Subject: Cordless robotic pool cleaner

Hello,

We sell pool equipment online, and want a cordless robot that cleans the floor, walls and waterline of private pools. It sits in the middle price range, where cost matters but a return costs us more. We plan 30,000 a year.

It should serve pools up to 200 m² and 3 m deep, and run 2.5 hours on a charge. Motor ratings may total 90 W. It must use our stock charger (29.4 V, 1.5 A, for a 25.2 V pack). We want at least 180 litres a minute filtered, dirt caught down to 0.2 mm, and room for 3 litres of debris. The owner lifts out up to 40 N of wet leaves.

For parcel carriers, keep it within 500 x 440 x 260 mm and 11 kg dry. In its carton it must survive a 0.8 m drop with nothing loose inside. The battery needs UN 38.3 papers.

It lives in chlorinated or salt water and dries in the sun. Whatever is sealed must meet IP68 at 3 m. One person hauls it out full of water, which puts 150 N on the grip. The door to the debris must hold against a 50 N pull when shut, and take a 20 N knock at its edge when open. A 12 mm test finger must not reach the pump's blades.

Most returns in this trade are worn running parts. Owners should be able to change those with a screwdriver, without opening anything watertight.

The maker has moulding, machining, press, welding and painting shops, a toolroom and an assembly line. Its suppliers cover castings, extrusions, sheet work, rubber, foam, springs, motors, batteries and circuit boards.

Regards,
Product manager

**Design reasoning**

**1. What the water asks for**

Three metres of water is 0.3 bar. The robot must sink, stay upright, and still be light enough in the water for a pump to hold it on a wall. In air it weighs 9.56 kg, or 94 N. In use, the shell's main load is the lift: 150 N on the handle while water drains out.

**2. A flooded hull round one small dry box**

A watertight hull of about 297 x 390 x 172 mm displaces 20 litres and lifts 195 N. That is twice the robot's weight, so it would float. I let the hull flood and seal only a box of about 3 litres, which holds the battery, main board and motors. Sealing each motor by itself would add housings and wet joints in the motor leads.

At 3 m the water presses on the box's lid with 0.03 N/mm² x 227 x 117 mm = 800 N. Box and lid are therefore 3.5 mm glass-filled, flame-retardant PBT. Ten ribs carry the floor, and 18 screws squeeze a 3 mm silicone gasket into a 2.25 mm groove. Each shaft leaves through two lip seals rated for 0.5 bar. A relief valve vents the box at 0.2 bar and serves the leak test.

**3. Weight and balance under water**

Foam floats lie above the box and the battery lies at its bottom, which keeps the robot upright. Two more floats in the nose and a 12 mm square steel bar in the tail move the remaining weight toward the rear, so that the tracks can lift the nose at the foot of a wall. I estimate 3.7 N of weight under water. It is a small difference between large numbers, so it has to be weighed in a tank.

**4. Tracks instead of four wheels**

With four wheels, a step's edge would meet the belly in the 316 mm between the axles. A track's lower run stays below the belly's level all the way, and a guide backs it between the wheels. Two tracks also steer by skidding, without a steering joint.

The EPDM track is 42 mm wide and runs over fixed centres. It is moulded short and stretched by 1.5 %, so there is no tensioner. A ridge on each wheel runs between two rows of cogs and holds the track in turns.

**5. Two drive motors that also turn the brushes**

A third brush motor would need another sealed shaft. Instead, each front wheel has a 60-tooth ring gear inside. A 12-tooth pinion drives it, and a 13-tooth gear takes power from it to that side's roller.

- **Speed:** 130 rpm / 5 = 26 rpm at the wheel, or 0.19 m/s. The roller turns at 26 x 60/13 = 120 rpm, so its blades move at 0.55 m/s and scrub.
- **Torque needed:** skidding on dry ground with friction 0.8 takes 94 N x 0.8 / 2 x 0.070 m = 2.6 N·m a wheel.
- **Torque available:** 3 N·m rated and 6 peak. A 12 W motor at 130 rpm gives 0.88 N·m, or 4.4 at the wheel before losses.
- **Bearings:** the wheel turns on a fixed stub with an HDPE bush, so the motor shaft and its seals carry no track load. The pinion has its own bush beside its teeth.

Coverage is 0.19 m/s x 0.267 m of roller x 9,000 s = about 460 m², or two passes of a 200 m² floor with little left for walls.

**6. One pump to filter and to hold the wall**

Separate thrusters would add motors and seals. One axial pump draws through the filter and blows out of the top, so its jet presses the robot onto the surface. The impeller is 56 mm across, with about 1 mm at its tips. A cross-head screw in the tapped pump shaft holds it, as on the pinions, since a nut would need a spanner.

I expect 200 litres a minute at 3,000 rpm and 0.10 N·m. On a wall it needs about 0.125 N·m at 3,400 rpm, against 0.13 rated: a thin margin on an estimate, so the torque on a wall has to be measured before release. The jet gives 1,000 x 0.00333² / 0.00208 = 5.3 N on the floor. With the faster jet and the suction inside the skirts, I estimate 12 N on a wall.

**7. Dirt goes up into a basket**

The intake slot is 160 x 25 mm, so water enters at 0.8 m/s. Soft skirts fence it in and end 9 mm above the floor, so that leaves pass under. A silicone flap shuts the inlet when the flow stops.

A bag would be lighter, but it is messier to empty and can be drawn against the outlet. The rigid PP basket holds about 3.8 litres behind 180 µm cloth. A bulkhead and hood make nearly all the water pass the cloth; a little can leak through the gaps round the intake collar, bulkhead, hood and duct, which are 0.4 to 0.9 mm wide. Bars in the hood leave at most 9.2 mm, and the outlet grille less than 10 mm.

**8. Handle, door and latch**

The handle is part of the deck, which six 4.2 mm screws tie to the chassis. Two flap-covered drains, with about 2,100 mm² of slots in the chassis, empty the filter bay during the lift; six slots ahead of the bulkhead empty the rest.

The door swings 100° on two curved arms that pass round the front cover's edge. A 20 N knock puts about 10 N x 164 mm / 26 mm³ = 63 MPa into each glass-filled arm. At a corner one arm may take it all: 126 MPa, about the strength of its PBT. A sprung latch holds the door shut. Its hook bears behind its pivot, so a pull on the door tightens it. At 50 N its acetal bracket sees 50 x 23.5 / 49 = 24 MPa.

**9. Battery, charging and leads**

I buy the 7S2P pack complete with its protection; its supplier has to bring the transport papers. It holds 25.2 V x 6.4 Ah = 161 Wh. At an estimated mean of 51 W that is 3.2 hours when new, and 2.5 after it has lost a fifth of its capacity. Cheaper cells of the same size, 5.1 Ah in all, would last 2.5 hours when new and leave nothing for ageing. The dearer ones take at least 6.4 / 1.5 = 4.3 hours to charge. The balance under water allows the pack 740 g: 14 x 49 g for the cells and 54 g for the rest. Foam pads, each squeezed from 3 to 2.1 mm, and a clamp hold it in place.

A water sensor hangs from the main board at the rear of the box. Its contacts end 1 mm above the floor and the pack lies 2.1 mm above it, so on level ground a leak wets the sensor first. Wet contacts switch the board on as the button does; the controller then stops the motors and flashes the lamps red. The charging switch, a MOSFET on the same board, lets the charger reach the pack only while the sensor is dry. The manual says what red means: leave the robot outdoors and don't charge it.

Motor and battery leads stay inside the box. Panel, button, charger and two ultrasonic probes plug into five keyed sockets in its lid. No wire crosses a moving joint.

**10. Making 30,000 a year**

- **Outer shell:** injection-moulded ASA, which stands sunlight. Walls are about 3 mm with 0.6° of draft or more. Slides form the chassis' stubs and side seats.
- **Wheels, gears, latch, seal carriers:** moulded acetal, which runs wet and takes up little water.
- **Impeller and duct:** moulded glass-filled PP and ABS.
- **Roller sleeves, skirts, plugs:** moulded TPE, soft enough to slip off undercuts.
- **Tracks and gasket:** pressed in heated moulds. Floats are foamed in shut moulds.
- **Flat pieces:** cloth, flaps and pads are die cut; the stainless retaining bars are blanked and tumbled.
- **Ballast:** sawn, drilled and tumbled stainless bar.
- **Bought:** motors, battery, water sensor, probes, sockets, button, seals, valve, pins and screws.

**11. Order of assembly**

1. Fit bushes, side probe, drains, ballast, skirts and nose to the chassis.
2. Fit gearmotors and seals to the box, slide the battery under the motors, then add the clamp, and the board with its water sensor.
3. Fit sockets, valve and pump motor to the box's lid. Connect the inner leads, close the box and test it for leaks.
4. Add impeller, duct and floats, and screw the box into the chassis.
5. Build up the deck with basket, door, latch, panel and front cover. Plug in the outer leads, screw the deck on and fit the charging cap.
6. Fit rollers, gears, wheels, guides, tracks, caps and side covers.
7. Run the robot in a tank.

For a new track, the owner prises out two plugs and undoes two screws. A roller takes longer, because both front wheels and roller gears come off first. For the impeller, the owner lifts out the basket, undoes the six deck screws with a 150 mm screwdriver, lays the deck beside the robot and undoes one more screw. The battery is a workshop job, since it lies in the sealed box.

**12. Check against the brief**

The model that follows still lacks the changes that I ask for below, and its release waits for them.

- **Size:** met. 437 mm over the fitted tracks, 395 wide, 232 to the top of the charging cap, within 500 x 440 x 260.
- **Mass:** met, 9.56 kg of 11.
- **Motor rating:** met, 12 + 12 + 60 = 84 W of 90.
- **Charger:** met in voltage, 7 x 4.2 = 29.4 V, and in current. Which plug does it have? The two-pin socket must match it.
- **Running time:** to be tested. I expect 161 / 51 = 3.2 hours from a new pack, and 161 x 0.8 / 51 = 2.5 hours from one that has lost a fifth of its capacity.
- **200 m² pool:** to be tested; it depends on navigation.
- **Walls and waterline:** to be tested. I estimate a friction of 3.7 / 12 = 0.31 to climb, and 0.43 to lift the nose at a square corner with the pump throttled. Algae may defeat it; then the tracks need a rubber with more grip. At the waterline the nose loses lift as it emerges; how high it can rise has to be worked out.
- **Flow:** to be tested, 200 litres a minute expected.
- **Debris volume:** met, 3.8 litres against 3.
- **Dirt down to 0.2 mm:** missed for now. The cloth stops 0.18 mm, but fine sand may pass the gaps round the intake collar, bulkhead, hood and duct. Soft lips must close them all and still let basket and deck drop home. Their shape, seats and squeeze have to be worked out; then it has to be tested with sand.
- **40 N basket and 150 N handle:** to be tested.
- **Door, 50 N and 20 N:** to be tested as an assembly. The bracket has margin, 24 MPa against about 60 for acetal; the arms must be thicker at their screws.
- **Test finger:** not shown. The bars on both sides of the pump leave less than 10 mm, but the hood's hang free at their lower ends, where 1 N bends each about 1 mm sideways. A pressed 12 mm finger may spread them, so a rib must join those ends.
- **IP68 at 3 m:** to be tested. Lip seals wear on all three shafts, so their life has to be tested in sandy water. Water that gets past them could short the lithium pack and start a fire, even with the motors off. So the water sensor in the box stops the motors, blocks charging and warns the owner to keep the robot outdoors. That has to be tested with a leaking box. It doesn't keep water off the cells, so the fire risk stays open until the pack's supplier seals cells and terminals.
- **Chlorine, salt and sun:** to be tested. The latch spring must change from 304 to 316 steel, and the latch needs a UV-stable grade. Chlorine attacks acetal, so gears and seal carriers have to pass a soak test first.
- **Carton drop and UN 38.3:** the drop is to be tested once the carton is designed; the papers have to come from the pack's supplier. Above 100 Wh the pack ships as class 9 dangerous goods: do your carriers take that?
- **Owner's repairs:** met for tracks, wheels, rollers and impeller without opening the box; missed for the shaft seals, which are a workshop job. A new seal always means opening the box: will you accept that as a workshop job?
- **Cost:** not costed. The 110 screws are the first place to look for savings.

design.py (build123d, millimetres) builds the pieces and their assembly, and ends with product, the parts list, where each made piece names the folder of its shop programs. Its other words: bodies: what moves as one, the first standing still; joins: how the copies of a body hold; joints: a tree, each at 0 in the pose drawn; after: joints that move first; holds_by: the pair that keeps a setting, or hand, or load; stops: copies that meet at the end of a range; couples: gears, screws, belts and cables; rolls: how it runs on the floor; springs: their two ends; cables: drawn only; order: each copy with the way it comes from, and how far; show: about six seconds of the product at work; comes_out: pulls right out; along: threaded on before the wire is fixed; slings: cloth or cord fast to two bodies; in_place: wound, tied or threaded where it sits; limbs: a latch, tab or flap that bends as part of its piece; carries: the load of its use; yearly: how many are made in a year; spec: the ratings, loads, sizes and flows of such a product; lead: screwed in along its way; drives: what moves each axis. Part 1 of 3:

FILE: design.py
import functools
import math

from build123d import *


X, Y, Z = Vector(1, 0, 0), Vector(0, 1, 0), Vector(0, 0, 1)
SIDES = (1, -1)  # left, right; the nose points to -y


def sin(degrees):
    return math.sin(math.radians(degrees))


def cos(degrees):
    return math.cos(math.radians(degrees))


def tan(degrees):
    return math.tan(math.radians(degrees))


def fall(hubs):
    """The slope of a track's upper run, over two wheels that stand on the floor."""
    (y0, z0), (y1, z1) = hubs
    return 2 * math.degrees(math.atan((z0 - z1) / (y1 - y0)))


WALL, DRAFT, SHUT_OFF = 3, 0.6, 4  # edges at which the halves of a mould shut on each other lean by SHUT_OFF
PILOT = {2.9: 2.3, 3.5: 2.8, 4.2: 3.35}  # holes for thread-forming screws
GLASS_PILOT = {2.9: 2.45, 3.5: 3, 4.2: 3.55}  # the same in glass-filled plastics
CLEAR = {2.9: 3.2, 3.5: 3.9, 4.2: 4.6, 3: 3.4, 4: 4.5}

# Running gear
WHEEL_Y, WHEEL_Z, IDLER_Y, IDLER_Z = -136, 77, 180, 44
TRACK_X, TRACK_W = 173, 42
RIBS, RIB_H, BAND = 64, 4.5, 4.8
COGS, COG_H, COG_ROWS, WHEEL_COGS = 96, 3.1, (2, 12.5), 43  # two staggered rows of cogs, from and to this far off the middle
WHEEL_R, IDLER_R = (z - RIB_H - BAND for z in (WHEEL_Z, IDLER_Z))
WHEEL_X, WHEEL_W, HUB_W, HUB_D, WEB_Z = 153, 33, 24.5, 35, 13.5
RIDGE_Z, RIDGE_W = TRACK_X - WHEEL_X, 3  # a ridge on each wheel runs between the rows, and holds the track both ways in a turn
STUB_D, STUB_END, BUSH_D, BUSH_PLAY, CAP_D = 24, 176, 29, 0.25, 38
CAP_X = STUB_END + 2
HUBS = [(WHEEL_Y, WHEEL_Z), (IDLER_Y, IDLER_Z)]
HUB_RUN, TRACK_TILT = math.dist(*HUBS), fall(HUBS)
TRACK_SHORT = 3.7  # the track is drawn as moulded, this much short at each end; the wheels stretch it by 1.5 %, three times its tolerance, to 19 N
TRACK_HUBS = [(WHEEL_Y + TRACK_SHORT, WHEEL_Z), (IDLER_Y - TRACK_SHORT, IDLER_Z)]
GUIDE_X, GUIDE_H, GUIDE_T, GUIDE_LESS, GUIDE_ENDS, GUIDE_SCREWS, GUIDE_RIBS = 157, 28, 3.7, 13.2, (52, 286), (100, 245), (80, 115, 165, 222, 268)  # along the line of the hubs
GUIDE_SLOTS = (0, 1.6)  # the front seat is round and locates the guide, the rear one is oblong
COVER_X, COVER_FACE, COVER_WALL, COVER_LESS = 187.5, 197.5, 2.8, 10.1
POCKET_X, POCKET_LESS, POCKET_R, SLASH = 193.5, 21, 2.5, (38, 80)  # the slash between the pockets lies where y + z has these values
PLUG_D, PLUG_H = 28, 7
WELL_X = CAP_X + WALL

# Gears
MODULE, RING_TEETH, PINION_TEETH, ROLLER_TEETH, GEAR_W, BACKLASH = 2, 60, 12, 13, 12, 0.3
RING_TIP_R = 58.9  # cut short, to clear the pinion's flanks
PINION_REACH, ROLLER_REACH = (MODULE * (RING_TEETH - n) / 2 for n in (PINION_TEETH, ROLLER_TEETH))
PINION_ANGLE = 25
PINION_Y, PINION_Z = WHEEL_Y + PINION_REACH * cos(PINION_ANGLE), WHEEL_Z + PINION_REACH * sin(PINION_ANGLE)
JOURNAL_D, SEAT_D, SEAT_X, BARB_X, HEX_AF, HEX_X = 15, 20, 151, 145.2, 12, 122

# Roller
ROLLER_Z, ROLLER_R = 43, 43.5
ROLLER_ANGLE = 180 + math.degrees(math.asin((WHEEL_Z - ROLLER_Z) / ROLLER_REACH))
ROLLER_Y = WHEEL_Y + ROLLER_REACH * cos(ROLLER_ANGLE)
ROLLER_X, ROLLER_L, FLANGE_D, OUTER_FLANGE_D, CORE_D, CORE_BORE, SLEEVE_D = 141.5, 133.5, 55, 58, 46, 38, 51
BOSS_X, BOSS_D, BOSS_T = 142.5, 62, 2.2  # the round bearing boss between each roller half and its cheek
BLADES, BLADE_T, FINGERS, SLIT, SLIT_R = 18, 1, 6, 1.6, 30
AXLE_D, AXLE_L, THRUST_H = 12, 14, 0.6
FLOOD_D, FLOOD_PCD = 6, 27.5  # holes that let the cores fill with water
SUPPORT_SCREWS = [(0, -106), (0, -90)]

# Chassis
FLOOR_Z, CHEEK_R, CHEEK_TOP, WELL_R, SHELF_Y = 19, 69, 139, 46.2, -189
CHEEK_X, CHEEK_RIM = 148, 2.6  # the cheek's outer face, and the wall of its rim
LEDGE_Z, LEDGE_TILT, LEDGE_R, SEAM_Y, LUG_R = 144, 11.6, 2.2, -108, 7  # the ledge's height at y = 0
LEDGE_UP = Axis((0, 0, LEDGE_Z), (0, sin(LEDGE_TILT), cos(LEDGE_TILT)))
TOWERS = [(s * x, y, top) for x, y, top in ((131, -137.5, 153), (128, 33, 160), (128, 146, 160)) for s in SIDES]  # a driver reaches the front two behind the rollers
TOWER_BORE = 10.6
FIN_X, FIN_YS = 118, (76, 98, 120)  # they stiffen the sides, and lead the basket in
NOSE_SCREWS, NOSE_SEAT_Y, NOSE_BOSS_D = [(s * 108, z) for s in SIDES for z in (116, 142)], -153, 7
INTAKE_Y, INTAKE_L, INTAKE_W, INTAKE_Z = 72, 160, 25, (12, 41)
SKIRT_L, SKIRT_YS, SKIRT_GAP, POST_Z = 230, (40, 112), 9, 32  # leaves pass under them; the posts for their screws end below the basket
BAR_XS, RETAINER_T, STRIP_T, SPACER_D, SPACER_H = (-80, 0, 80), 1.5, 2, 6.5, 1.7  # a retaining bar is screwed down on spacers, and squeezes a skirt or the inlet flap by 15 %
DRAIN_X, DRAIN_Y, DRAIN_Z, DRAIN_W, DRAIN_H, DRAIN_DEPTH = 49, 179.5, 37.5, 88, 31, 14
DRAIN_SCREWS, DRAIN_ROOT = [(-28, 10.5), (28, 10.5)], 6.5  # a flap bends below its screws
PROBE_D, PROBE_L, PROBE_RUN, PROBE_TUBE = 16, 14, 132.5, 21.2
SOUND_D, SOUND_T = 18, 1.1  # it sounds through a pane of the right cover, half a wave thick at 1 MHz, which gives no echo
PROBE_X = COVER_FACE - SOUND_T - 0.5 - PROBE_L
HORN_Y, HORN_Z, HORN_THROAT, HORN_FLARE = -168, 111, 15, 22

# Suction side. A bulkhead and the basket's lid close the filter bay, and a hood leads from it to the duct, so that the pump draws through the basket.
BULKHEAD_Y, BULKHEAD_T, LAP_Y, HANGING_T = 17, 4.2, 19.2, 2.8
HOOD_X, HOOD_Y, HOOD_GAP = 51.6, -73.1, 0.5
GUARD_XS = range(-44, 45, 11)  # bars that keep fingers from the impeller
SCUPPER_Y, SCUPPER_XS = 10.5, range(-100, 101, 40)  # slots that flood and drain the room ahead of the bulkhead

# Deck, cover and lid
RIM_Z, ROOF_Z = 191, 219
HANDLE_Y, HANDLE_L, HANDLE_W, HANDLE_FLOOR, HANDLE_R = -165.5, 188, 33, 137, 2
VENTS = [(s * x, y) for s in SIDES for x in (114, 123) for y in (-171, -163)]
CROWN = [(-150, 8), (-130, 12.5), (-100, 17.5), (-60, 22), (-10, 23.3), (50, 22.5), (100, 19), (150, 14), (195, 8)]  # y, rise over the rim
CAMBER = [(0, 1), (45, 0.98), (95, 0.82), (120, 0.58), (145, 0.14)]  # x, share of that rise
HUMP_TOP = [(40, 214.8), (115, 216.3), (200, 216.2)]  # y, height
HUMP_Y, HUMP_Z, HUMP_NOSE, HUMP_SPREAD, HUMP_LEAN, HUMP_R = 97, 213, 35.5, 9, 41, 13  # at that height its nose is an arc about that y; the flanks spread to the rear, lean in, and round off into the top
LID_Y, LID_GAP, TAIL_Y, TAIL_TILT = 3, 1, 181.5, 15
PANEL_Y, PANEL_Z, WINDOW_L, WINDOW_W, WINDOW_T = -94, 215.5, 177, 44, 1.5
BEZEL_W, BEZEL_PROUD, PLINTH_SUNK = 7.5, 0.5, 0.6  # the border stands a little over the window, and the plinth a little under it
WINDOW_GATE, BEZEL_GATE, GATE_ROOM = (50, 0), (0, (WINDOW_W + BEZEL_W) / 2), 0.7  # under each gate the cover has a pocket for its vestige
KNOB_X, KNOB_D, KNOB_HOLE = 68, 19, 19.4  # button on the right, socket on the left
SOCKET_AF = 17  # two flats keep the socket from turning with its cap
LAMP_WELL, LAMP_FLOOR, LAMP_BOARD, LAMP_Z, LAMP_SCREW_X = (86, 38), 203, (82, 34), 208, 36
GROMMET_X, GROMMET_D = 14, 7
PUMP_Y, GRILLE_D, GRILLE_Z, GRILLE_EAR, BAR_PITCH, BAR_T, BAR_H = -31, 58, (202, 213.5), 37, 6.5, 1.6, 8
BEAD_Z, BEAD_W = 215, 4.5  # the grille's rim stands over its bars, and the cover rises to it in a bead
COVER_SCREWS = [(s * 88, y) for s in SIDES for y in (PANEL_Y, -14)]
HINGE_X, HINGE_Y, HINGE_Z, ARM_W, ARM_R, ARM_T, HINGE_PIN, HINGE_PIN_L = 70, -30, 203, 18, 36.2, 3.9, 4, 28
ARM_ANGLE, ARM_SEAT_Z, ARM_SCREW_YS, TOE_T, LID_OPEN = 93, 201, (18, 31), 3.4, 100
LATCH_Y, LATCH_Z, LATCH_PIN, LATCH_OPEN, CATCH_Y = 171.5, 201, 3, 12, 174
LATCH_W, LATCH_TOP_W, LATCH_ZS, GRIP_W, GRIP_Y, GRIP_Z = 94, 76, (177, 211.5), 96, 166, 158
BRACKET_Z, BRACKET_SCREWS, BRACKET_X, HEEL_Y = 200, [(-10, 148), (10, 148)], 20, 130
SPRING_Y, SPRING_Z, SPRING_L, SPRING_D, SPRING_WIRE = 161, 208, 13, 5, 0.6
CHARGE_CAP_D, CHARGE_CAP_H, CHARGE_CAP_Z, KNURLS = 32, 11.5, 217, 32
CHARGE_THREAD, CHARGE_PITCH, CHARGE_TURNS, RIDGE_H = 24, 3, 1.5, 0.58  # a shallow thread, which strips off its core
ANCHOR_Y, ANCHOR_D, BARB_Z, STUD_D = -139.5, 3, 176.4, 4

# Sealed box
BOX_Y, BOX_L, BOX_W, BOX_WALL, BOX_Z, BOX_TOP, BOX_FLANGE = -56.5, 227, 117, 3.5, 31, 133, 13.5  # length and width inside, at the top
BOX_FLOOR, BOX_DECK = BOX_Z + BOX_WALL, BOX_TOP + BOX_WALL
BOX_FEET, FOOT_D = [(s * 92, y) for s in SIDES for y in (-98, -14)], 9.2
FOOT_SEATS = [(*foot, slot) for foot, slot in zip(BOX_FEET[::2], (0, 1))]  # one round, one oblong
BOX_SCREWS = [(x, BOX_Y + s * (BOX_W / 2 + 9)) for s in SIDES for x in range(-120, 121, 40)] + [(s * (BOX_L / 2 + 9), y) for s in SIDES for y in (-60, -24)]
GASKET_D, GASKET_OUT, GROOVE_W, GROOVE_H = 3, 3.4, 3.9, 2.25
MOTOR_X, MOTOR_D, MOTOR_L, MOTOR_PCD, SHAFT_D, SHAFT_FLAT, SHAFT_L, FLAT_L = 112, 36, 85, 28, 8, 7, 31, 13.5
SEAT_RIBS = (-13, -7, 7, 13)
SPIGOT_D, SPIGOT_H, SPIGOT_PLAY, NOSE_H = 20, 2, 0.3, 1.2  # one bore in the wall takes the motor's spigot from inside and the seal carrier's nose from outside
CRUSH_RIBS, CRUSH_D, CRUSH = 6, 1.2, 0.03  # ribs in that bore centre both
COLLAR_D, COLLAR_H, CARRIER_PCD, CARRIER_T, SEAL_D, SEAL_H, ORING = 42, 8, 47, 3.5, 16, 5, (37, 2)
PUMP_D, PUMP_L, IMPELLER_Z, IMPELLER_D, IMPELLER_H, IMPELLER_HUB = 57, 42, 161, 56, 18.5, 22
VANES, VANE_SPAN, VANE_PITCHES, VANE_T, VANE_EDGE = 3, 96, (35, 56), 2, 1  # pitch at inlet and outlet; 200 litres a minute at 3000 rpm and 0.10 N m, 225 at 3400 rpm and 0.125 N m
DUCT_Z, DUCT_TOP, DUCT_WALL, DUCT_HOLE, DUCT_MOUTH = 155, 201.5, 2.5, 64.4, 3.5
DUCT_SCREWS = [(41 * cos(a), 41 * sin(a)) for a in (30, 150, 210, 330)]
PORTS = {name: (17 * (k - 2.5), -97 + 6 * (-1) ** k) for k, name in enumerate(("side probe", "button", "front probe", "panel", "valve", "charger"))}  # in the box's lid
WET_LEADS = [name for name in PORTS if name != "valve"]
PORT_D, PORT_FLAT, PORT_L, WET_PLUG_Z, WET_PLUG_L, WASHER_T, WASHER_SEAT = 10, 4.5, 8, 4, 28, 1.2, 1
FLOAT, FLOAT_X, FLOAT_STEP, FLOAT_FOOT, FLOAT_L, FLOAT_WING = (60, 114, 48), 86, (28, 23.5), 9.5, 128, (17, 84)
# The floats above and the pack below keep it upright, and leave it 3.7 N of weight under water. Jet and suction press it on a wall with 12 N.
# Two floats in the nose and a ballast bar in the tail bring that weight toward the idlers, so that the tracks can lift the nose at the foot of a wall.
NOSE_FLOAT, NOSE_FLOAT_X, NOSE_FLOAT_Y, NOSE_FLOAT_Z, FLOAT_GRIP = (92, 41), 98, NOSE_SEAT_Y - 1, 113, 0.3  # each is pushed on a lower boss of the nose
BALLAST_L, BALLAST_T, BALLAST_HOLE, CRADLE = 174, 12, 3.6, (2.4, 9)  # a square bar; it drops into a cradle of four ribs, and the drain screws hold it
BALLAST_XS, BALLAST_Z = [s * DRAIN_X + x for s in SIDES for x, z in DRAIN_SCREWS], DRAIN_Z + DRAIN_SCREWS[0][1]
PACK, PACK_Y, PAD_T, PAD_FITTED = (135, 70, 37), -76, 3, 2.1
PACK_Z = BOX_FLOOR + PAD_FITTED
CLAMP_Z, CLAMP_FOOT, CLAMP_T = PACK_Z + PACK[2] + PAD_FITTED, BOX_FLOOR + 10, 2.5
CLAMP_SCREWS = [(s * 80, y) for s in SIDES for y in (-60, -18)]
CLAMP_YS, TONGUE, PACK_SLIDE = (-72.5, -5.5), (49, 34), 38.5  # the clamp lifts out behind and between the gearmotors, and the pack slides out from under them
BOARD, BOARD_Y, BOARD_Z, BOARD_T, BOARD_NOTCH = (196, 70), -37, 84, 1.6, 24
BOARD_SCREWS = [(s * 62, y) for s in SIDES for y in (-30, 27)]  # on the board
SENSOR_X, SENSOR_Y, SENSOR_GAP = 92, -8, 1  # the water sensor ends this far above the box's floor, and so gets wet before the pack

SOCKETS = {"battery": (86, 6), "pump": (-86.5, 10), "left motor": (82, -28), "right motor": (-82, -28),  # on the board
           "panel": (12, -29), "front probe": (-10, -29), "button": (-26, -29), "charger": (44, -27), "side probe": (-44, -29)}

# Basket
BASKET_Y, BASKET_L, BASKET_W, BASKET_Z, BASKET_TOP, BASKET_WALL, BASKET_DRAFT = 96, 232, 128, 32.5, RIM_Z, 2.5, 1  # four litres; the water passes between it and the bulkhead
CHIMNEY_Z, FLAP_Y, FLAP_W, FLAP_BAR_Y, FLAP_ROOT = 67, INTAKE_Y + 5, 50, INTAKE_Y + 24, INTAKE_Y + 18
CHIMNEY_LEAD = 2  # the chimney's mouth is chamfered, and finds the intake's collar from anywhere in the deck's opening
HOOK_W, HOOK_ROOT, HOOK_CATCH, HOOK_L, HOOK_BARB = 18, 40, 14, 30, 1.8  # below its catch each hook is a tab, behind a window that takes a fingertip
LID_RIBS, LID_RIB_T, LID_RIB_H = [(-23, 9), (0, 4), (23, 9)], 1.9, 24  # y, and height at the end: ribs from the hand well to each hook, so that a full basket does not bow the lid
HAND_WELL, GRAB_X = (100, 70, 26), 58
AIR_HOLE, AIR_HOLES = 2, [(s * 85, y) for s in SIDES for y in (-45, -12, 12, 45)]  # one in each field between the lid's ribs, so that the air leaves and the robot sinks at once
MESH_T, MESH_H, MESH_Z, MESH_LONG, MESH_SHORT = 0.5, 132, 103, 204, 104
PANE, PANE_PITCH = (44, 58), (50, 64)
END_DROP = 9  # at the basket's ends, panes and mesh stop this much lower, under the hooks' windows


def facing(point, way):
    """The plane at a point that looks along way."""
    way = Vector(way)
    return Plane(point, x_dir=Y if abs(way.X) > 0.9 else X, z_dir=way)


def rod(point, way, length, d, draft=DRAFT):
    """A boss or core pin: d across at point, narrowing along way."""
    if not draft:
        return Solid.make_cylinder(d / 2, length, facing(point, way))
    return Solid.make_cone(d / 2, d / 2 - length * tan(draft), length, facing(point, way))


def hole(point, way, length, d):
    return rod(point, way, length, d, 0)


def pilot(point, way, length, screw, sizes=PILOT):
    """A deep cored hole for a thread-forming screw, with its size halfway along the thread."""
    return rod(point, way, length, sizes[screw] + 0.1, 0.55)


def polygon(points):
    return Face(Wire.make_polygon([Vector(p) for p in points]))


def rounded(w, l, r=0):
    face = Face.make_rect(w, l)
    return face.fillet_2d(min(r, min(w, l) / 2 - 0.05), face.vertices()) if r else face


def pad(point, way, depth, w, l, r=0, draft=DRAFT):
    """A rib, block or pocket: w by l at point, narrowing along way."""
    face = rounded(w, l, r).moved(Location(facing(point, way)))
    return Solid.extrude_taper(face, Vector(way) * depth, draft) if draft else Solid.extrude(face, Vector(way) * depth)


def led_in(rib):
    return rib.chamfer(0.7, None, rib.faces().sort_by(Axis.Z)[-1].edges())


def oblong(point, way, depth, d, slot, draft=DRAFT):
    """A boss or hole, d across and longer by slot."""
    return pad(point, way, depth, d + slot, d, d / 2, draft) if slot else rod(point, way, depth, d, draft)


def outline(steps, place=Vector):
    """A face through these corners; a pair of points is an arc through the first to the second."""
    edges, last = [], place(*steps[0])
    for step in [*steps[1:], steps[0]]:
        ends = [place(*p) for p in step] if isinstance(step[0], tuple) else [place(*step)]
        if (ends[-1] - last).length > 1e-6:
            edges.append(Edge.make_three_point_arc(last, *ends) if len(ends) == 2 else Edge.make_line(last, *ends))
        last = ends[-1]
    return Face(Wire(edges))


def profile(steps, x=0):
    """An outline in side view."""
    return outline(steps, lambda y, z: Vector(x, y, z))


def across(steps, half=220):
    """A side view carried across the robot."""
    return Solid.extrude(profile(steps, -half), X * 2 * half)


def section(steps):
    """Half a section, in radius and height, to revolve."""
    return outline(steps, lambda r, z: Vector(r, 0, z))


def polar(r, angle, centre=(0, 0)):
    return centre[0] + r * cos(angle), centre[1] + r * sin(angle)


def plan(half, front, rear, r_front, r_rear, z, tilt=0, less=0):
    """A rounded outline in plan at height z, on a plane that falls to the rear by tilt; less sets it in all round."""
    half, front, rear = half - less, front / cos(tilt) + less, rear / cos(tilt) - less
    face = polygon([(-half, front), (half, front), (half, rear), (-half, rear)])
    for end, r in ((slice(0, 2), r_front), (slice(-2, None), r_rear)):
        face = face.fillet_2d(r - less, face.vertices().sort_by(Axis.Y)[end])
    return face.moved(Location((0, 0, z), (-tilt, 0, 0)))


def track_outline(less, x):
    """The outline round both wheels, less inside the tread."""
    hubs, top, front, rear = TRACK_HUBS, 90 - fall(TRACK_HUBS), WHEEL_Z - less, IDLER_Z - less
    return profile([polar(front, 270, hubs[0]), polar(rear, 270, hubs[1]), (polar(rear, 0, hubs[1]), polar(rear, top, hubs[1])),
                    polar(front, top, hubs[0]), (polar(front, 180, hubs[0]), polar(front, 270, hubs[0]))], x)


def on_hub_line(run):
    return polar(run, -TRACK_TILT / 2, HUBS[0])


SIDE_PROBE = on_hub_line(PROBE_RUN)


def along_track(count):
    """Places at even steps on the band's middle line, from the nose over the top; their z looks outward."""
    front, rear = TRACK_HUBS
    less, top, run = RIB_H + BAND / 2, 90 - fall(TRACK_HUBS), rear[0] - front[0]
    legs = [(front, 180, top, 0), (front, top, top, run), (rear, top, -90, 0), (rear, -90, -90, run), (front, 270, 180, 0)]
    lengths = [straight + math.radians(a - b) * (hub[1] - less) for hub, a, b, straight in legs]
    for k in range(count):
        s = k * sum(lengths) / count
        for (hub, a, b, straight), length in zip(legs, lengths):
            if s < length:
                break
            s -= length
        angle, slid = a + (b - a) * s / length, s * bool(straight)
        yield Location((0, *polar(slid, angle - 90, polar(hub[1] - less, angle, hub))), (angle - 90, 0, 0))


def gear_outline(teeth, tip, root, thicker):
    """Involute teeth, 20 degrees, one of them on +x."""
    pitch = MODULE * teeth / 2
    base, steps = pitch * cos(20), []
    involute = lambda r: math.tan(math.acos(base / r)) - math.acos(base / r)
    half = lambda r: math.degrees((math.pi * MODULE / 2 + thicker) / 2 / pitch + involute(pitch) - involute(max(r, base)))
    foot = max(base, root)
    middle = (foot + tip) / 2
    for k in range(teeth):
        flank = lambda r, way: polar(r, 360 * k / teeth + way * half(r))
        steps += [flank(root, -1), flank(foot, -1), (flank(middle, -1), flank(tip, -1)), flank(tip, 1), (flank(middle, 1), flank(foot, 1)), flank(root, 1)]
    return outline(steps)


def spur(teeth, z):
    pitch = MODULE * teeth / 2
    return gear_outline(teeth, pitch + MODULE, pitch - 1.25 * MODULE, 0).moved(Location((0, 0, z)))


def flatted(z, length, play, draft):
    """The socket for a motor shaft's end, with its flat toward +x."""
    play += 2 * length * tan(draft)
    return rod((0, 0, z), Z, length, SHAFT_D + play, draft).cut(pad((SHAFT_FLAT - SHAFT_D / 2 + play / 2 + 5, 0, z), Z, length, 10, 10, draft=-draft))


def inside_corners(part, shortest=5):
    """The edges in which two walls meet square, or nearly so, on their hollow side."""
    solid, walls, corners = part.solid(), {}, ShapeList()
    for face in solid.faces():
        for edge in face.edges():
            walls.setdefault(edge, []).append(face)
    for edge, faces in walls.items():
        if edge.length > shortest and len(faces) == 2:
            one, other = (face.normal_at(edge @ 0.5) for face in faces)
            if one.get_angle(other) > 60 and solid.is_inside(edge @ 0.5 + (one - other) * 0.1):
                corners.append(edge)
    return corners


def four(pcd):
    return [polar(pcd / 2, 45 + 90 * k) for k in range(4)]


# The skin. With less, each gives the room that far inside it.

@functools.cache
def dome(less=0):
    def arch(y, rise):
        points = [(s * x, y, RIM_Z + rise * share - less * (1 + (x / 250) ** 2)) for s, half in ((-1, CAMBER[:0:-1]), (1, CAMBER)) for x, share in half]
        feet = [points[-1], (points[-1][0], y, RIM_Z - 28), (points[0][0], y, RIM_Z - 28), points[0]]
        return Face(Wire([Edge.make_spline([Vector(p) for p in points]), *Wire.make_polygon(feet, close=False).edges()]))

    with BuildPart() as skin:
        loft([arch(*row) for row in CROWN])
        extrude(plan(138, -135.5, TAIL_Y + 1, 36, 32, RIM_Z - 14, less=less), amount=50, taper=2, mode=Mode.INTERSECT)
        fillet(skin.faces().sort_by(Axis.Z)[-1].edges(), 8 - less)
    return skin.part


def tail(less=0):
    """The leaning plane of the hump's rear face and of the latch; its z looks to the rear."""
    return Plane((0, TAIL_Y, RIM_Z), x_dir=-X, z_dir=(0, cos(TAIL_TILT), sin(TAIL_TILT))).offset(-less)


@functools.cache
def hump(less=0):
    """A ramp with a flat top. Its U-shaped edge stands on the dome in a crease."""
    def level(z):
        r, centre = HUMP_NOSE + (HUMP_Z - z) * tan(HUMP_LEAN) - less / cos(HUMP_LEAN), (0, HUMP_Y)
        x, y = polar(r, -HUMP_SPREAD, centre)
        wide = x + (TAIL_Y + 10 - y) * tan(HUMP_SPREAD)
        return outline([(-wide, TAIL_Y + 10), (-x, y), (polar(r, 270, centre), (x, y)), (wide, TAIL_Y + 10)], lambda x, y: Vector(x, y, z))

    front, middle, rear = ((y, z - less) for y, z in HUMP_TOP)
    with BuildPart() as skin:
        loft([level(RIM_Z - 2), level(ROOF_Z)], ruled=True)
        add(across([(front[0], 0), front, (middle, rear), (rear[0], 0)]), mode=Mode.INTERSECT)
        fillet(skin.faces().sort_by(Axis.Z)[-1].edges().sort_by(Axis.Y)[:-1], HUMP_R - less)
        split(bisect_by=tail(less), keep=Keep.BOTTOM)
    return skin.part


@functools.cache
def plinth(less=0):
    with BuildPart() as skin:
        with BuildSketch(Plane((0, PANEL_Y, RIM_Z + 4))):
            SlotOverall(223 - 2 * less, 76 - 2 * less)
        with BuildSketch(Plane((0, PANEL_Y, PANEL_Z - max(1.3 * less, PLINTH_SUNK)))):
            SlotOverall(199 - less, 63 - 2 * less)
        loft(ruled=True)
        fillet(skin.faces().sort_by(Axis.Z)[-1].edges(), 4.5 - less)
    return skin.part


def blended(swelling, r):
    """The dome with a swelling that flows out of it."""
    skin = dome() + swelling
    return skin.fillet(r, [edge for edge in new_edges(dome(), swelling, combined=skin) if (edge @ 0.5).Z > RIM_Z + 1])


@functools.cache
def shoulder(less=0):
    with BuildPart() as ledge:
        loft([plan(150.6, -195.6, 199.6, 55.6, 39.6, LEDGE_Z - 50, LEDGE_TILT, less), plan(150, -195, 199, 55, 39, LEDGE_Z - 0.4 * less, LEDGE_TILT, less),
              plan(143.8, -187, 192.8, 48, 33, LEDGE_Z + 6 - less, LEDGE_TILT, 0.4 * less)], ruled=True)
        if not less:
            fillet([edge for level in ledge.edges().group_by(LEDGE_UP, tol_digits=2)[2::2] for edge in level], LEDGE_R)
    with BuildPart() as skin:
        loft([plan(142.8, -148, 191.5, 44, 33, LEDGE_Z + 2 - less, LEDGE_TILT, less), plan(141.2, -142.3, 188.8, 40, 32.5, 168.5 - less, LEDGE_TILT / 2, less),
              plan(137.8, -135.5, TAIL_Y + 1, 36, 32, RIM_Z - less, 0, less)])
        add(ledge.part)
    return skin.part


def hull(less=0, z0=FLOOR_Z - 4, z1=175):
    """The chassis' side and rear walls, between two heights."""
    ring = lambda z, up: plan(148.6 + up * tan(DRAFT), -260, 192 + up * tan(4.8), 20, 30 + up / 10, z, less=less)
    return Solid.make_loft([ring(z, z - FLOOR_Z).outer_wire() for z in (z0, z1)], ruled=True)


def seam_z(y):
    return LEDGE_Z - WALL - y * tan(LEDGE_TILT)


def under_seam(up=0):
    """Side view of all that lies under the deck's lower edge."""
    return [(260, -60), (260, seam_z(260) + up), (SEAM_Y, seam_z(SEAM_Y) + up), (SEAM_Y - 0.5, CHEEK_TOP + up), (-169.8, CHEEK_TOP + up), (-170.2, 149 + up),
            ((-173.4, 156.3 + up), (-180, 160.5 + up)), (-196, 164.5 + up), (-260, 164.5 + up), (-260, -60)]


def under_floor(up=0):
    """Side view of all that lies under the floor and in the roller's well."""
    axis, r = (ROLLER_Y, ROLLER_Z), WELL_R + up
    return [(260, -60), (260, FLOOR_Z + up), (ROLLER_Y + r + 0.5, FLOOR_Z + up), polar(r, 1, axis), (polar(r, 45, axis), polar(r, 90, axis)), (-260, ROLLER_Z + r), (-260, -60)]


def nose_line(less=0):
    """Side view of the nose, from its lower edge to the handle's underside."""
    return [(-194 + less, 88), ((-188.5 + less, 111 - 0.4 * less), (-173.1 + 0.7 * less, 129.6 - 0.75 * less)), ((-170.9 + 0.9 * less, 132.4 - 0.45 * less), (-170.1 + less, 135.9)), (-170.4 + less, 149 + 0.1 * less),
            ((-173.4 + 0.8 * less, 156.3 + 0.6 * less), (-180 + 0.3 * less, 160.5 + less)), (-196, 164.5 + 1.05 * less)]


def before_nose(less=0):
    return across([*nose_line(less), (-260, 183), (-260, 88)])


def scoop(more=0):
    """The hand's room behind the handle bar."""
    room = pad((0, HANDLE_Y, 195), -Z, 195 - HANDLE_FLOOR + more, HANDLE_L + 2 + 2 * more, HANDLE_W + 2 + 2 * more, HANDLE_W / 2 + more, 5)
    return room.fillet(7 + more, room.faces().sort_by(Axis.Z)[0].edges())


def cheek(s, x, end):
    """The round wheel guard from x outward; its rim is one smooth band."""
    return rod((s * x, WHEEL_Y, WHEEL_Z), X * s, end - x, 2 * (CHEEK_R + (SEAT_X - x) * tan(DRAFT)))


def well_wedge(more=0):
    """The room between the cheeks, which opens downward."""
    top = ROLLER_Z + WELL_R
    half = lambda z: 144.7 + more + (top - z) * tan(DRAFT)
    return Solid.extrude(polygon([(s * half(z), -270, z) for s, z in ((1, -70), (1, top), (-1, top), (-1, -70))]), Y * 540)


def tower_bore(x, y, top, more=0):
    return rod((x, y, top - WALL + more), -Z, top - WALL - FLOOR_Z + 2 + more, TOWER_BORE + 2 * more, -0.75)


def intake(more=0):
    return pad((0, INTAKE_Y, INTAKE_Z[0] - 1), Z, INTAKE_Z[1] - INTAKE_Z[0] + 2, INTAKE_L + 0.6 + more, INTAKE_W + 0.6 + more, 4)


def drain_bay():
    return pad((0, DRAIN_Y + 20, FLOOR_Z + 15.3), -Y, 20, 4 * DRAIN_X + 0.6, 42, draft=1)


def cradle_rib(x, top):
    """On the drain bay's inner face, beside a window."""
    return pad((x, DRAIN_Y - 6.5, FLOOR_Z + 1), Z, top - FLOOR_Z - 1, *CRADLE)


def foot_seat(x, y, slot):
    """Takes a front foot of the box, and so lines the motors up with the pinions' bushes."""
    def ring(more, z):
        r = (FOOT_D + more) / 2
        long = [(0, -r), (slot / 2, -r), ((slot / 2 + r, 0), (slot / 2, r)), (-slot / 2, r), ((-slot / 2 - r, 0), (-slot / 2, -r))]
        return (outline(long).outer_wire() if slot else Wire.make_circle(r)).moved(Location((x, y, FLOOR_Z + WALL + z)))

    return Solid.make_loft([ring(0.1, 0), ring(0.16, 2.8), ring(2.2, 4.2)], ruled=True)


def seat_pad(s, less=0):
    """Thickens the side wall at a pinion's bush to the length that its barb needs."""
    face = lambda z: BARB_X + less + (z - PINION_Z) * tan(DRAFT)
    corners = [(face(FLOOR_Z + 1), FLOOR_Z + 1), (face(PINION_Z + 13), PINION_Z + 13), (148, PINION_Z + 15), (148, FLOOR_Z + 1)]
    return extrude(polygon([(s * x, PINION_Y, z) for x, z in corners]), 13, both=True, mode=Mode.PRIVATE)


@functools.cache
def make_chassis():
    stubs = [(s, y, z) for s in SIDES for y, z in HUBS]
    seats = [(s, y, z) for s in SIDES for y, z in ((PINION_Y, PINION_Z), (ROLLER_Y, ROLLER_Z))]
    cheeks_zone = across([(-260, 0), (-95, 0), (-95, FLOOR_Z + 1), (-118.5, FLOOR_Z + 1), (-120.5, CHEEK_TOP), (-260, CHEEK_TOP)])
    with BuildPart() as walls:
        add(hull())
        add(hull(WALL, 3, 183), mode=Mode.SUBTRACT)
        add(across([(-121.5, FLOOR_Z), (240, FLOOR_Z), *under_seam()[1:4], (-123.5, CHEEK_TOP)]).fuse(hole((-160, SEAM_Y + LUG_R + 2, seam_z(SEAM_Y + LUG_R + 2)), X, 320, 2 * LUG_R)), mode=Mode.INTERSECT)
    with BuildPart() as cheeks:
        add([cheek(s, 143, CHEEK_X) for s in SIDES])
        add(cheeks_zone, mode=Mode.INTERSECT)
        add(pad((0, -160, CHEEK_TOP + 1), -Z, CHEEK_TOP, 290.2, 200), mode=Mode.SUBTRACT)
        add(well_wedge() & across(under_floor()), mode=Mode.SUBTRACT)
    with BuildPart() as floor:
        add(across(under_floor(WALL), 160) & pad((0, 30, 0), Z, 150, 330, 2 * (30 - SHELF_Y), draft=0))
        add([across(under_floor()), pad((0, SHELF_Y, ROLLER_Z), Z, 60, 30, 32, 4, 0)], mode=Mode.SUBTRACT)
        add(hull(WALL / 2), mode=Mode.INTERSECT)
    with BuildPart() as ribs:
        add([pad((0, y, FLOOR_Z + 1), Z, 9, 294, 2) for y in (130, 165)] + [pad((0, BULKHEAD_Y, FLOOR_Z + 1), Z, BOX_DECK - FLOOR_Z - 1, 304, BULKHEAD_T)])
        add([pad((s * (FIN_X + 15), y, FLOOR_Z + 1), Z, seam_z(y) - FLOOR_Z - 12, 30, 3.4) for s in SIDES for y in FIN_YS])
        add(hull(WALL / 2), mode=Mode.INTERSECT)
    with BuildPart() as tub:
        add([walls.part, floor.part, ribs.part])
        add([pad((0, INTAKE_Y, FLOOR_Z + 1), way, abs(z - FLOOR_Z - 1), INTAKE_L + 5.5, INTAKE_W + 5.5, 6.5) for way, z in zip((-Z, Z), INTAKE_Z)])
        fillet(inside_corners(tub.part).filter_by_position(Axis.Y, -100, 200), WALL / 2)
    with BuildPart() as inside:
        add([rod((x, y, top + 1.5), -Z, top - FLOOR_Z, TOWER_BORE + 5, -0.75) for x, y, top in TOWERS])
        add([pad((s * 113, NOSE_SEAT_Y + 1.5, 83), Z, 66, 26, 4.4) for s in SIDES] + [pad((s * 124.6, NOSE_SEAT_Y + 7.5, 73), Z, 74, 3.6, 14) for s in SIDES])
        add([rod((x, y, FLOOR_Z + 1), Z, WALL + 3, FOOT_D + 5 + slot) for x, y, slot in FOOT_SEATS])
        add([rod((x, y, FLOOR_Z + 1), Z, 10, 8) for x, y in SUPPORT_SCREWS])
        add([rod((x, y, FLOOR_Z + 1), Z, POST_Z - FLOOR_Z - 1, 8) for x in BAR_XS for y in SKIRT_YS])
        add([seat_pad(s) for s in SIDES])
        add(pad((0, DRAIN_Y + 17 - 0.4, FLOOR_Z + 1), Z, 38, 4 * DRAIN_X + 7, 40))
        add([cradle_rib(s * DRAIN_X, BALLAST_Z - BALLAST_T / 2) for s in SIDES] + [led_in(cradle_rib(s * (BALLAST_L + CRADLE[0] + 0.1) / 2, BALLAST_Z + BALLAST_T / 2)) for s in SIDES])
        add(across(under_floor(1)), mode=Mode.SUBTRACT)
        add(hull(WALL / 2), mode=Mode.INTERSECT)
    with BuildPart() as outside:
        add([rod((s * 124, y, z), X * s, STUB_END - 124, STUB_D + (WHEEL_X - 124) * 2 * tan(DRAFT)) for s, y, z in stubs])
        add([rod((s * 124, y, z), X * s, STUB_END - 124, STUB_D - 5.8, -DRAFT) for s, y, z in stubs], mode=Mode.SUBTRACT)
        add([rod((s * 124, y, z), X * s, CAP_X - 124, 9.2) for s, y, z in stubs])
        add([rod((s * 146, y, z), X * s, SEAT_X - 146, SEAT_D + 6) for s, y, z in seats])
        add([cheek(s, 146, SEAT_X).cut(rod((s * 146, WHEEL_Y, WHEEL_Z), X * s, 6, 2 * (CHEEK_R - CHEEK_RIM), -DRAFT)) for s in SIDES])
        add([pad((s * 146, WHEEL_Y + 39, WHEEL_Z), X * s, SEAT_X - 146, 56, 2.2).rotate(Axis((0, *HUBS[0]), X), a) for s in SIDES for a in (80, 140, 280, 335)])
        add([pad((s * 147, y, FLOOR_Z + 4 + h / 2), X * s, GUIDE_X - 147, 2.2, h) for s in SIDES for y, h in ((-52, 92), (22, 78), (88, 64), (128, 56))])
        add([rod((s * 147, *on_hub_line(run)), X * s, GUIDE_X + 8 - 147, 8) for s in SIDES for run in GUIDE_SCREWS])
        add(rod((-147, *SIDE_PROBE), -X, PROBE_X + 9 - 147, PROBE_TUBE))
        add([hull(WALL / 2, FLOOR_Z + 1) & pad((0, 70, 0), Z, 200, 400, 380, draft=0), pad((0, -170, 0), Z, 200, 294, 104, draft=0), pad((0, WHEEL_Y, CHEEK_TOP), Z, 20, 400, 160, draft=0)], mode=Mode.SUBTRACT)
    with BuildPart() as chassis:
        add(tub.part)
        add(cheeks.part)
        add(inside.part)
        add(outside.part)
        add([rod((x, y, FLOOR_Z), -Z, SPACER_H, SPACER_D) for x in BAR_XS for y in SKIRT_YS])
        add([pad((x, SCUPPER_Y, FLOOR_Z), Z, WALL, 30, 5, 2, 0) for x in SCUPPER_XS], mode=Mode.SUBTRACT)
        add([intake(), drain_bay(), *[tower_bore(*tower) for tower in TOWERS], *[foot_seat(*seat) for seat in FOOT_SEATS]], mode=Mode.SUBTRACT)
        add([rod((x, y, top), Z, 3, 9.2, -25) for x, y, top in TOWERS] + [hole((s * 140, y, z), X * s, 12, SEAT_D) for s, y, z in seats]
            + [pilot((s * CAP_X, y, z), -X * s, 29, 4.2) for s, y, z in stubs] + [rod((-PROBE_X, *SIDE_PROBE), -X, 12, PROBE_D + 0.1, -DRAFT)]
            + [pilot((s * (GUIDE_X + 8), *on_hub_line(run)), -X * s, 17, 3.5) for s in SIDES for run in GUIDE_SCREWS], mode=Mode.SUBTRACT)
        add([hole((x, y, top + 1), -Z, 6, CLEAR[4.2]) for x, y, top in TOWERS] + [hole((x, y, FLOOR_Z), Z, WALL, CLEAR[4.2]) for x, y in BOX_FEET] + [hole((s * 143, y, z), X * s, 7, 2.6) for s, y, z in stubs]
            + [pilot((x, y, FLOOR_Z - SPACER_H), Z, 17, 3.5) for x, y in SUPPORT_SCREWS + [(x, y) for x in BAR_XS for y in SKIRT_YS]]
            + [hole((x, NOSE_SEAT_Y - 2, z), Y, 7, CLEAR[3.5]) for x, z in NOSE_SCREWS] + [rod((-PROBE_X, *SIDE_PROBE), X, PROBE_X - 140, PROBE_D - 2)]
            + [hole((s * DRAIN_X + x, DRAIN_Y, DRAIN_Z + z), -Y, 5, CLEAR[2.9]) for s in SIDES for x, z in DRAIN_SCREWS]
            + [pad((s * DRAIN_X + 13 * (k - 2.5), DRAIN_Y + 1, DRAIN_Z - 4), -Y, 6, 10.5, 17.5, 1.5, 1) for s in SIDES for k in range(6)], mode=Mode.SUBTRACT)
    return chassis.part


def horn(more=0):
    return rod((0, HORN_Y, HORN_Z), -Y, 30, HORN_THROAT + 2 * more, -HORN_FLARE)


def make_nose():
    with BuildPart() as fittings:
        add([horn(WALL), rod((0, HORN_Y - 1, HORN_Z), Y, 11, PROBE_D + 5.5)])
        add([rod((x, NOSE_SEAT_Y - 0.4, z), -Y, 40, NOSE_BOSS_D, -DRAFT) for x, z in NOSE_SCREWS])
        add(before_nose(WALL / 2), mode=Mode.SUBTRACT)
    with BuildPart() as nose:
        extrude(profile([*nose_line(), (-196, 165), (-150, 178), (-150, 88)]), amount=144.4, both=True)
        add(across([*nose_line(WALL), (-196, 183), (-140, 183), (-140, 83), (-191, 83)]), mode=Mode.SUBTRACT)
        add(pad((0, -180, CHEEK_TOP - 0.2), Z, 40, 320, 60, draft=0).cut(shoulder(WALL + 0.3)), mode=Mode.SUBTRACT)
        add(fittings.part)
        add([horn(), rod((0, HORN_Y + 1.5, HORN_Z), Y, 12, PROBE_D + 0.1, -DRAFT), hole((0, HORN_Y - 1, HORN_Z), Y, 4, HORN_THROAT - 1)], mode=Mode.SUBTRACT)
        fillet(nose.faces().filter_by(GeomType.CYLINDER).sort_by_distance((0, -260, HORN_Z))[0].inner_wires()[0].edges(), 0.8)
        add(pad((0, -200, HANDLE_FLOOR + 11), Y, 40, HANDLE_L - 9, 22.6, 7), mode=Mode.SUBTRACT)
        add([pilot((x, NOSE_SEAT_Y, z), -Y, 28 if z < 128 else 14.5, 3.5) for x, z in NOSE_SCREWS], mode=Mode.SUBTRACT)
    return nose.part


def grip(more=0):
    """The finger recess under the latch."""
    return pad((0, GRIP_Y + 40, (GRIP_Z + RIM_Z - WALL) / 2), -Y, 40 + more, GRIP_W + 1 + 2 * more, RIM_Z - WALL - GRIP_Z + 0.8 + 2 * more, 2)


def hinge_ears():
    return [s * HINGE_X + t * (ARM_W / 2 + 2) for s in SIDES for t in SIDES]


def hanging_wall(x, y, foot, w, l):
    return pad((x, y, RIM_Z - 2), -Z, RIM_Z - 2 - foot, w, l)

@functools.cache
def make_deck():
    foot = BOX_DECK + HOOD_GAP
    with BuildPart() as hood:
        add([hanging_wall(0, LAP_Y, seam_z(BULKHEAD_Y), 304, HANGING_T), hanging_wall(0, LAP_Y, BOX_DECK + HOOD_GAP, 293.6, HANGING_T), hanging_wall(0, LAP_Y, BOX_DECK - 3, 291, HANGING_T)])
        add(pad((0, LAP_Y, BOX_DECK - 4), Z, RIM_Z - BOX_DECK + 4, 2 * HOOD_X, 6), mode=Mode.SUBTRACT)
        add([hanging_wall(s * HOOD_X, (HOOD_Y + LAP_Y) / 2, foot, HANGING_T, LAP_Y - HOOD_Y + HANGING_T) for s in SIDES] + [hanging_wall(0, HOOD_Y, foot, 2 * HOOD_X + HANGING_T, HANGING_T)])
        add(shoulder(WALL / 2), mode=Mode.INTERSECT)
    with BuildPart() as fittings:
        add(scoop(2.5))
        add(before_nose(WALL + 0.3), mode=Mode.SUBTRACT)
        add(pad((0, GRIP_Y + 17, RIM_Z), -Z, RIM_Z - GRIP_Z + WALL, GRIP_W + 7, 40.6, 4))
        add([rod((x, y, top), Z, RIM_Z - top, 8.8, -DRAFT) for x, y, top in TOWERS])
        add([hanging_wall(x, LAP_Y - 5, foot + 4, HANGING_T, 10 + HANGING_T) for x in GUARD_XS])
        add([hanging_wall(s * (FLOAT_X + 15), BOX_Y + t * 25, BOX_DECK + FLOAT[2], 24, 2.4) for s in SIDES for t in SIDES])  # they hold the floats in their pockets
        add(shoulder(WALL / 2), mode=Mode.INTERSECT)
    with BuildPart() as deck:
        add(shoulder())
        add(shoulder(WALL), mode=Mode.SUBTRACT)
        add(across(under_seam()), mode=Mode.SUBTRACT)
        add(hood.part)
        fillet(inside_corners(deck.part).group_by(Axis.Z, tol_digits=1)[-1], WALL / 2)
        add(fittings.part)
        add([scoop(), grip(), pad((0, CATCH_Y + 15, RIM_Z - 8), Z, 10, GRIP_W + 0.4, 30, draft=0)], mode=Mode.SUBTRACT)
        fillet([edge for edge in deck.edges() if abs((edge @ 0.5).Y - HANDLE_Y) < HANDLE_W / 2 + 1 and abs((edge @ 0.5).X) < HANDLE_L / 2 + 1 and (edge @ 0.5).Z > 179], HANDLE_R)
        add([hole((s * 146.5, SEAM_Y + LUG_R + 2, seam_z(SEAM_Y + LUG_R + 2)), X * s, 6, 2 * LUG_R + 0.6) for s in SIDES], mode=Mode.SUBTRACT)
        with BuildSketch(Plane.XY.offset(RIM_Z - WALL - 0.2)):  # openings for basket, panel and hinge arms
            with Locations((0, BASKET_Y)):
                RectangleRounded(BASKET_L + 2.4, BASKET_W + 2.4, 12)
            with Locations((0, PANEL_Y)):
                RectangleRounded(2 * KNOB_X + 30, 36, 12)
            with Locations(*[(s * HINGE_X, -13) for s in SIDES]):
                Rectangle(ARM_W + 0.6, 50)
        extrude(amount=5, mode=Mode.SUBTRACT)
        add([hole((0, PUMP_Y, RIM_Z), -Z, WALL, DUCT_HOLE), rod((0, PUMP_Y, RIM_Z - 1.5), -Z, 2, DUCT_HOLE, -40)], mode=Mode.SUBTRACT)  # it leads the duct in
        for x in hinge_ears():
            add(pad((x, HINGE_Y, RIM_Z - 1), Z, HINGE_Z + 5.5 - RIM_Z, 3.2, 14) & (across([(HINGE_Y - 7, RIM_Z - 1), (HINGE_Y + 7, RIM_Z - 1), polar(4.5, 12, (HINGE_Y, HINGE_Z)), (polar(4.5, 90, (HINGE_Y, HINGE_Z)), polar(4.5, 168, (HINGE_Y, HINGE_Z)))])))
        add([hole((-100, HINGE_Y, HINGE_Z), X, 200, HINGE_PIN + 0.15), hole((KNOB_X, ANCHOR_Y, 175), Z, 20, ANCHOR_D)]
            + [pad((x, y, 173), Z, 20, 5.5, 2.6, 1.2, 0) for x, y in VENTS] + [hole((x, y, RIM_Z), -Z, WALL + 1, CLEAR[3.5]) for x, y in COVER_SCREWS]
            + [pilot((x, y, top), Z, RIM_Z - 2.4 - top if y > 0 else 22, 4.2) for x, y, top in TOWERS], mode=Mode.SUBTRACT)
    return deck.part


def over_rim(y0, y1):
    return pad((0, (y0 + y1) / 2, RIM_Z), Z, 60, 320, y1 - y0, draft=0)


def lamp_well(more=0):
    return pad((0, PANEL_Y, PANEL_Z + 1), -Z, PANEL_Z + 1 - LAMP_FLOOR + more, LAMP_WELL[0] + 2 * more, LAMP_WELL[1] + 2 * more, 3 + more)


def double_d(point, length, d, af):
    return hole(point, Z, length, d) & pad(point, Z, length, 2 * d, af, draft=0)


def knob_holes(y, z, length):
    return [hole((-KNOB_X, y, z), Z, length, KNOB_HOLE), double_d((KNOB_X, y, z), length, KNOB_HOLE, SOCKET_AF + 0.2)]


def lamp_posts():
    return [rod((s * LAMP_SCREW_X, PANEL_Y, LAMP_FLOOR - 1), Z, LAMP_Z - LAMP_FLOOR + 1, 6.4) for s in SIDES]


def hanging(places, z, d):
    """Bosses from height z up into the cover or lid."""
    return [rod((x, y, z), Z, ROOF_Z - z, d, -DRAFT) for x, y in places]


@functools.cache
def make_front_cover():
    ears = [(s * GRILLE_EAR, PUMP_Y) for s in SIDES]
    posts = [(s * LAMP_SCREW_X, PANEL_Y) for s in SIDES]
    with BuildPart() as room:
        add([dome(WALL), plinth(WALL)])
        add([*hanging(COVER_SCREWS, RIM_Z, 7.4), *hanging(ears, GRILLE_Z[0] + 2.5, 6.4), lamp_well(2)], mode=Mode.SUBTRACT)
        add([rod((x, y, LAMP_FLOOR - 5), Z, 4, 6.4, -DRAFT) for x, y in posts], mode=Mode.SUBTRACT)
        add([pad((s * HINGE_X + t * (HINGE_PIN_L / 2 + 1.5), HINGE_Y, ROOF_Z), -Z, ROOF_Z + 4 - HINGE_Z, 2.1, 8) for s in SIDES for t in SIDES], mode=Mode.SUBTRACT)  # they shut the hinge pins in
    r = GRILLE_D / 2 + 0.8
    with BuildPart() as bead:
        revolve(section([(0, BEAD_Z - 3), (r + BEAD_W, BEAD_Z - 3), (r + BEAD_W, BEAD_Z - 2.4), ((r + 2, BEAD_Z - 1.5), (r, BEAD_Z)), (0, BEAD_Z)]), Axis.Z)
    with BuildPart() as cover:
        add([blended(plinth(), 6), Pos(0, PUMP_Y) * bead.part])
        add(over_rim(-150, LID_Y - LID_GAP / 2), mode=Mode.INTERSECT)
        add(room.part, mode=Mode.SUBTRACT)
        with BuildSketch(Plane((0, PANEL_Y, PANEL_Z))):
            SlotOverall(WINDOW_L + 2 * BEZEL_W + 0.4, WINDOW_W + 2 * BEZEL_W + 0.4)
        extrude(amount=-WINDOW_T, mode=Mode.SUBTRACT)
        add([lamp_well(), *[rod((x, PANEL_Y + y, PANEL_Z - WINDOW_T), -Z, GATE_ROOM, 5.5, 30) for x, y in (WINDOW_GATE, BEZEL_GATE)]], mode=Mode.SUBTRACT)
        add(lamp_posts())
        add([hole((0, PUMP_Y, 198), Z, 25, GRILLE_D + 0.5), hole((GROMMET_X, PANEL_Y, 193), Z, 12, GROMMET_D), *knob_holes(PANEL_Y, 198, 25)]
            + [hole((x, y, LAMP_Z), -Z, 8.5, PILOT[2.9]) for x, y in posts]
            + [pilot((x, y, RIM_Z), Z, 20.8 if y == PANEL_Y else 17, 3.5) for x, y in COVER_SCREWS] + [hole((x, y, GRILLE_Z[0]), Z, 10.2, PILOT[2.9]) for x, y in ears], mode=Mode.SUBTRACT)
    return cover.part


def latch_outline(more, less):
    low, high = ((z - RIM_Z) / cos(TAIL_TILT) for z in LATCH_ZS)
    face = polygon([(-LATCH_W / 2 - more, low - 4 * more), (LATCH_W / 2 + more, low - 4 * more), (LATCH_TOP_W / 2 + more, high + more), (-LATCH_TOP_W / 2 - more, high + more)])
    return face.fillet_2d(7 + more, face.vertices()).moved(Location(tail(less)))


@functools.cache
def make_lid():
    arms = [(s * HINGE_X, y) for s in SIDES for y in ARM_SCREW_YS]
    with BuildPart() as room:
        add([dome(WALL), hump(WALL)])
        add(hanging(arms, ARM_SEAT_Z, 6.4) + hanging(BRACKET_SCREWS, BRACKET_Z, 6.4), mode=Mode.SUBTRACT)
        add([pad((0, y, ROOF_Z), -Z, ROOF_Z - z, 200, 2.1) for y, z in ((48, 203), (112, 201))], mode=Mode.SUBTRACT)  # ribs
        add(pad((0, HEEL_Y + 3, ROOF_Z), -Z, ROOF_Z - BRACKET_Z, 30, 2.1), mode=Mode.SUBTRACT)  # the latch bracket's heel bears on it
    with BuildPart() as lid:
        add([dome(), hump()])
        add(over_rim(LID_Y + LID_GAP / 2, 200), mode=Mode.INTERSECT)
        add(room.part, mode=Mode.SUBTRACT)
        extrude(latch_outline(1.2, 5), amount=10, mode=Mode.SUBTRACT)
        add([hole((x, y, ARM_SEAT_Z), Z, 8, PILOT[2.9]) for x, y in arms] + [pilot((x, y, BRACKET_Z), Z, 14, 2.9) for x, y in BRACKET_SCREWS], mode=Mode.SUBTRACT)
    return lid.part


def make_window():
    with BuildPart() as window:
        with BuildSketch():
            SlotOverall(WINDOW_L, WINDOW_W)
        extrude(amount=WINDOW_T)
        add(knob_holes(0, 0, WINDOW_T), mode=Mode.SUBTRACT)
    return window.part


def make_bezel():
    """The flat border round the window, with a chamfer on both edges."""
    with BuildPart() as bezel:
        with BuildSketch():
            SlotOverall(WINDOW_L + 2 * BEZEL_W, WINDOW_W + 2 * BEZEL_W)
            SlotOverall(WINDOW_L + 0.4, WINDOW_W + 0.4, mode=Mode.SUBTRACT)
        extrude(amount=WINDOW_T + BEZEL_PROUD)
        chamfer(bezel.faces().sort_by(Axis.Z)[-1].edges(), BEZEL_PROUD)
    return bezel.part


def make_grille():
    height, rim, r, flange = GRILLE_Z[1] - GRILLE_Z[0], BEAD_Z - GRILLE_Z[0], GRILLE_D / 2, 2.5
    lines = [[(0, -r), (0, r)], [(-3 * BAR_PITCH, 9), (-BAR_PITCH, -1), (BAR_PITCH, -1), (3 * BAR_PITCH, 9)], [(-BAR_PITCH, -11), (0, -17), (BAR_PITCH, -11)]]
    lines += [[(s * (k * BAR_PITCH + 4), -r), (s * k * BAR_PITCH, 3 * k - 20), (s * k * BAR_PITCH, 20 - 3 * k), (s * (k * BAR_PITCH + 4), r)] for s in SIDES for k in (1, 2, 3)]
    with BuildPart() as bars:
        for line in lines:
            for a, b in zip(line, line[1:]):
                place = Location(((a[0] + b[0]) / 2, (a[1] + b[1]) / 2, height), (0, 0, math.degrees(math.atan2(b[1] - a[1], b[0] - a[0]))))
                add(place * pad((0, 0, 0), -Z, BAR_H, math.dist(a, b) + 0.5, BAR_T))
        add(hole((0, 0, 0), Z, height, GRILLE_D - 2), mode=Mode.INTERSECT)
    with BuildPart() as grille:
        with BuildSketch():
            Circle(r + 3)
            SlotCenterToCenter(2 * GRILLE_EAR, 9)
            with Locations((GRILLE_EAR, 0), (-GRILLE_EAR, 0)):
                Circle(CLEAR[2.9] / 2, mode=Mode.SUBTRACT)
        extrude(amount=flange)
        add([rod((0, 0, flange), Z, rim - flange, GRILLE_D), rod((0, 0, 0), -Z, 3, GRILLE_D - 1.5, 2)])
        chamfer(grille.faces().sort_by(Axis.Z)[0].edges(), 0.4)  # leads into the duct
        add([rod((0, 0, height), -Z, height + 3, GRILLE_D - 4.6, -DRAFT), rod((0, 0, height), Z, rim, GRILLE_D - 4.6, -3)], mode=Mode.SUBTRACT)
        fillet(grille.faces().sort_by(Axis.Z)[-1].edges(), 0.5)
        add(bars.part)
    return grille.part


def ridge(root, way, z):
    """The charging thread, from height z up; it stands out from radius root along way."""
    turn = Edge.make_helix(CHARGE_PITCH, CHARGE_PITCH * CHARGE_TURNS, root, (0, 0, z))
    flanks = section([(root + way * r, z + dz) for r, dz in ((-0.3, -1), (RIDGE_H, -0.25), (RIDGE_H, 0.25), (-0.3, 1))])
    return Solid.sweep(flanks, turn, is_frenet=True)


def make_charging_cap():
    r, inner = CHARGE_CAP_D / 2, CHARGE_THREAD / 2 + 0.1
    with BuildPart() as cap:
        revolve(section([(inner + 0.14, 0), (r - 0.9, 0), (r - 1.05, CHARGE_CAP_H - 1), (r - 2, CHARGE_CAP_H), (STUD_D / 2, CHARGE_CAP_H), (STUD_D / 2, CHARGE_CAP_H + 1.7), (STUD_D / 2 + 1, CHARGE_CAP_H + 1.7),
                         (STUD_D / 2 + 1, CHARGE_CAP_H + 2.2), (1.2, CHARGE_CAP_H + 3.6), (0, CHARGE_CAP_H + 3.6), (0, CHARGE_CAP_H - 2), (inner, CHARGE_CAP_H - 2)]), Axis.Z)
        add([rod((*polar(r - 1, 360 * k / KNURLS), 0), Z, CHARGE_CAP_H - 1.2, 2) for k in range(KNURLS)])
        add(ridge(inner + 0.05, -1, 1.2))
    return cap.part


CAP_SEAL_D, CAP_SEAL_T = CHARGE_THREAD + 0.8, 1.5  # tight in the cap, so that it stays there


def make_cap_seal():
    with BuildPart() as seal:
        Cylinder(CAP_SEAL_D / 2, CAP_SEAL_T, align=(Align.CENTER, Align.CENTER, Align.MIN))
    return seal.part


TETHER_Z, TETHER_W, TETHER_T, TETHER_EYE, TETHER_TAIL = CHARGE_CAP_Z + CHARGE_CAP_H, 3, 1.4, 21, 14
TETHER_BOW = [(-114, TETHER_Z), (-136, 220), (-144, 200), (ANCHOR_Y, 189.5)]  # y and z of its underside


def make_tether():
    top, (start, bow, low, end) = TETHER_Z + TETHER_T, TETHER_BOW
    with BuildPart() as tether:
        with BuildSketch(Plane((0, PANEL_Y, TETHER_Z))):
            Circle(TETHER_EYE / 2)
            Polygon((-5, -8), (-TETHER_W / 2, start[0] - PANEL_Y), (TETHER_W / 2, start[0] - PANEL_Y), (5, -8), align=None)
            Circle(STUD_D / 2 + 0.2, mode=Mode.SUBTRACT)
            with Locations((0, -5)):
                Rectangle(2, 9, mode=Mode.SUBTRACT)
        extrude(amount=TETHER_T)
        add(across([start, (bow, low), (end[0] + 0.7, end[1] - 0.5), (end[0] - 0.9, end[1] - 0.5), (low[0] - TETHER_T, low[1] - 0.2), ((bow[0] - 1.1, bow[1] + 0.9), (start[0], top))], TETHER_W / 2))
        with Locations((0, *end)):
            Sphere(2.4)
        add(hole((0, *end), -Z, end[1] - BARB_Z, ANCHOR_D + 0.2))
        add([rod((0, ANCHOR_Y, BARB_Z), -Z, 3, ANCHOR_D + 1.6, 22), hole((0, ANCHOR_Y, BARB_Z), -Z, TETHER_TAIL, 2)])  # its barb, and the tail that pulls it in
    return tether.part
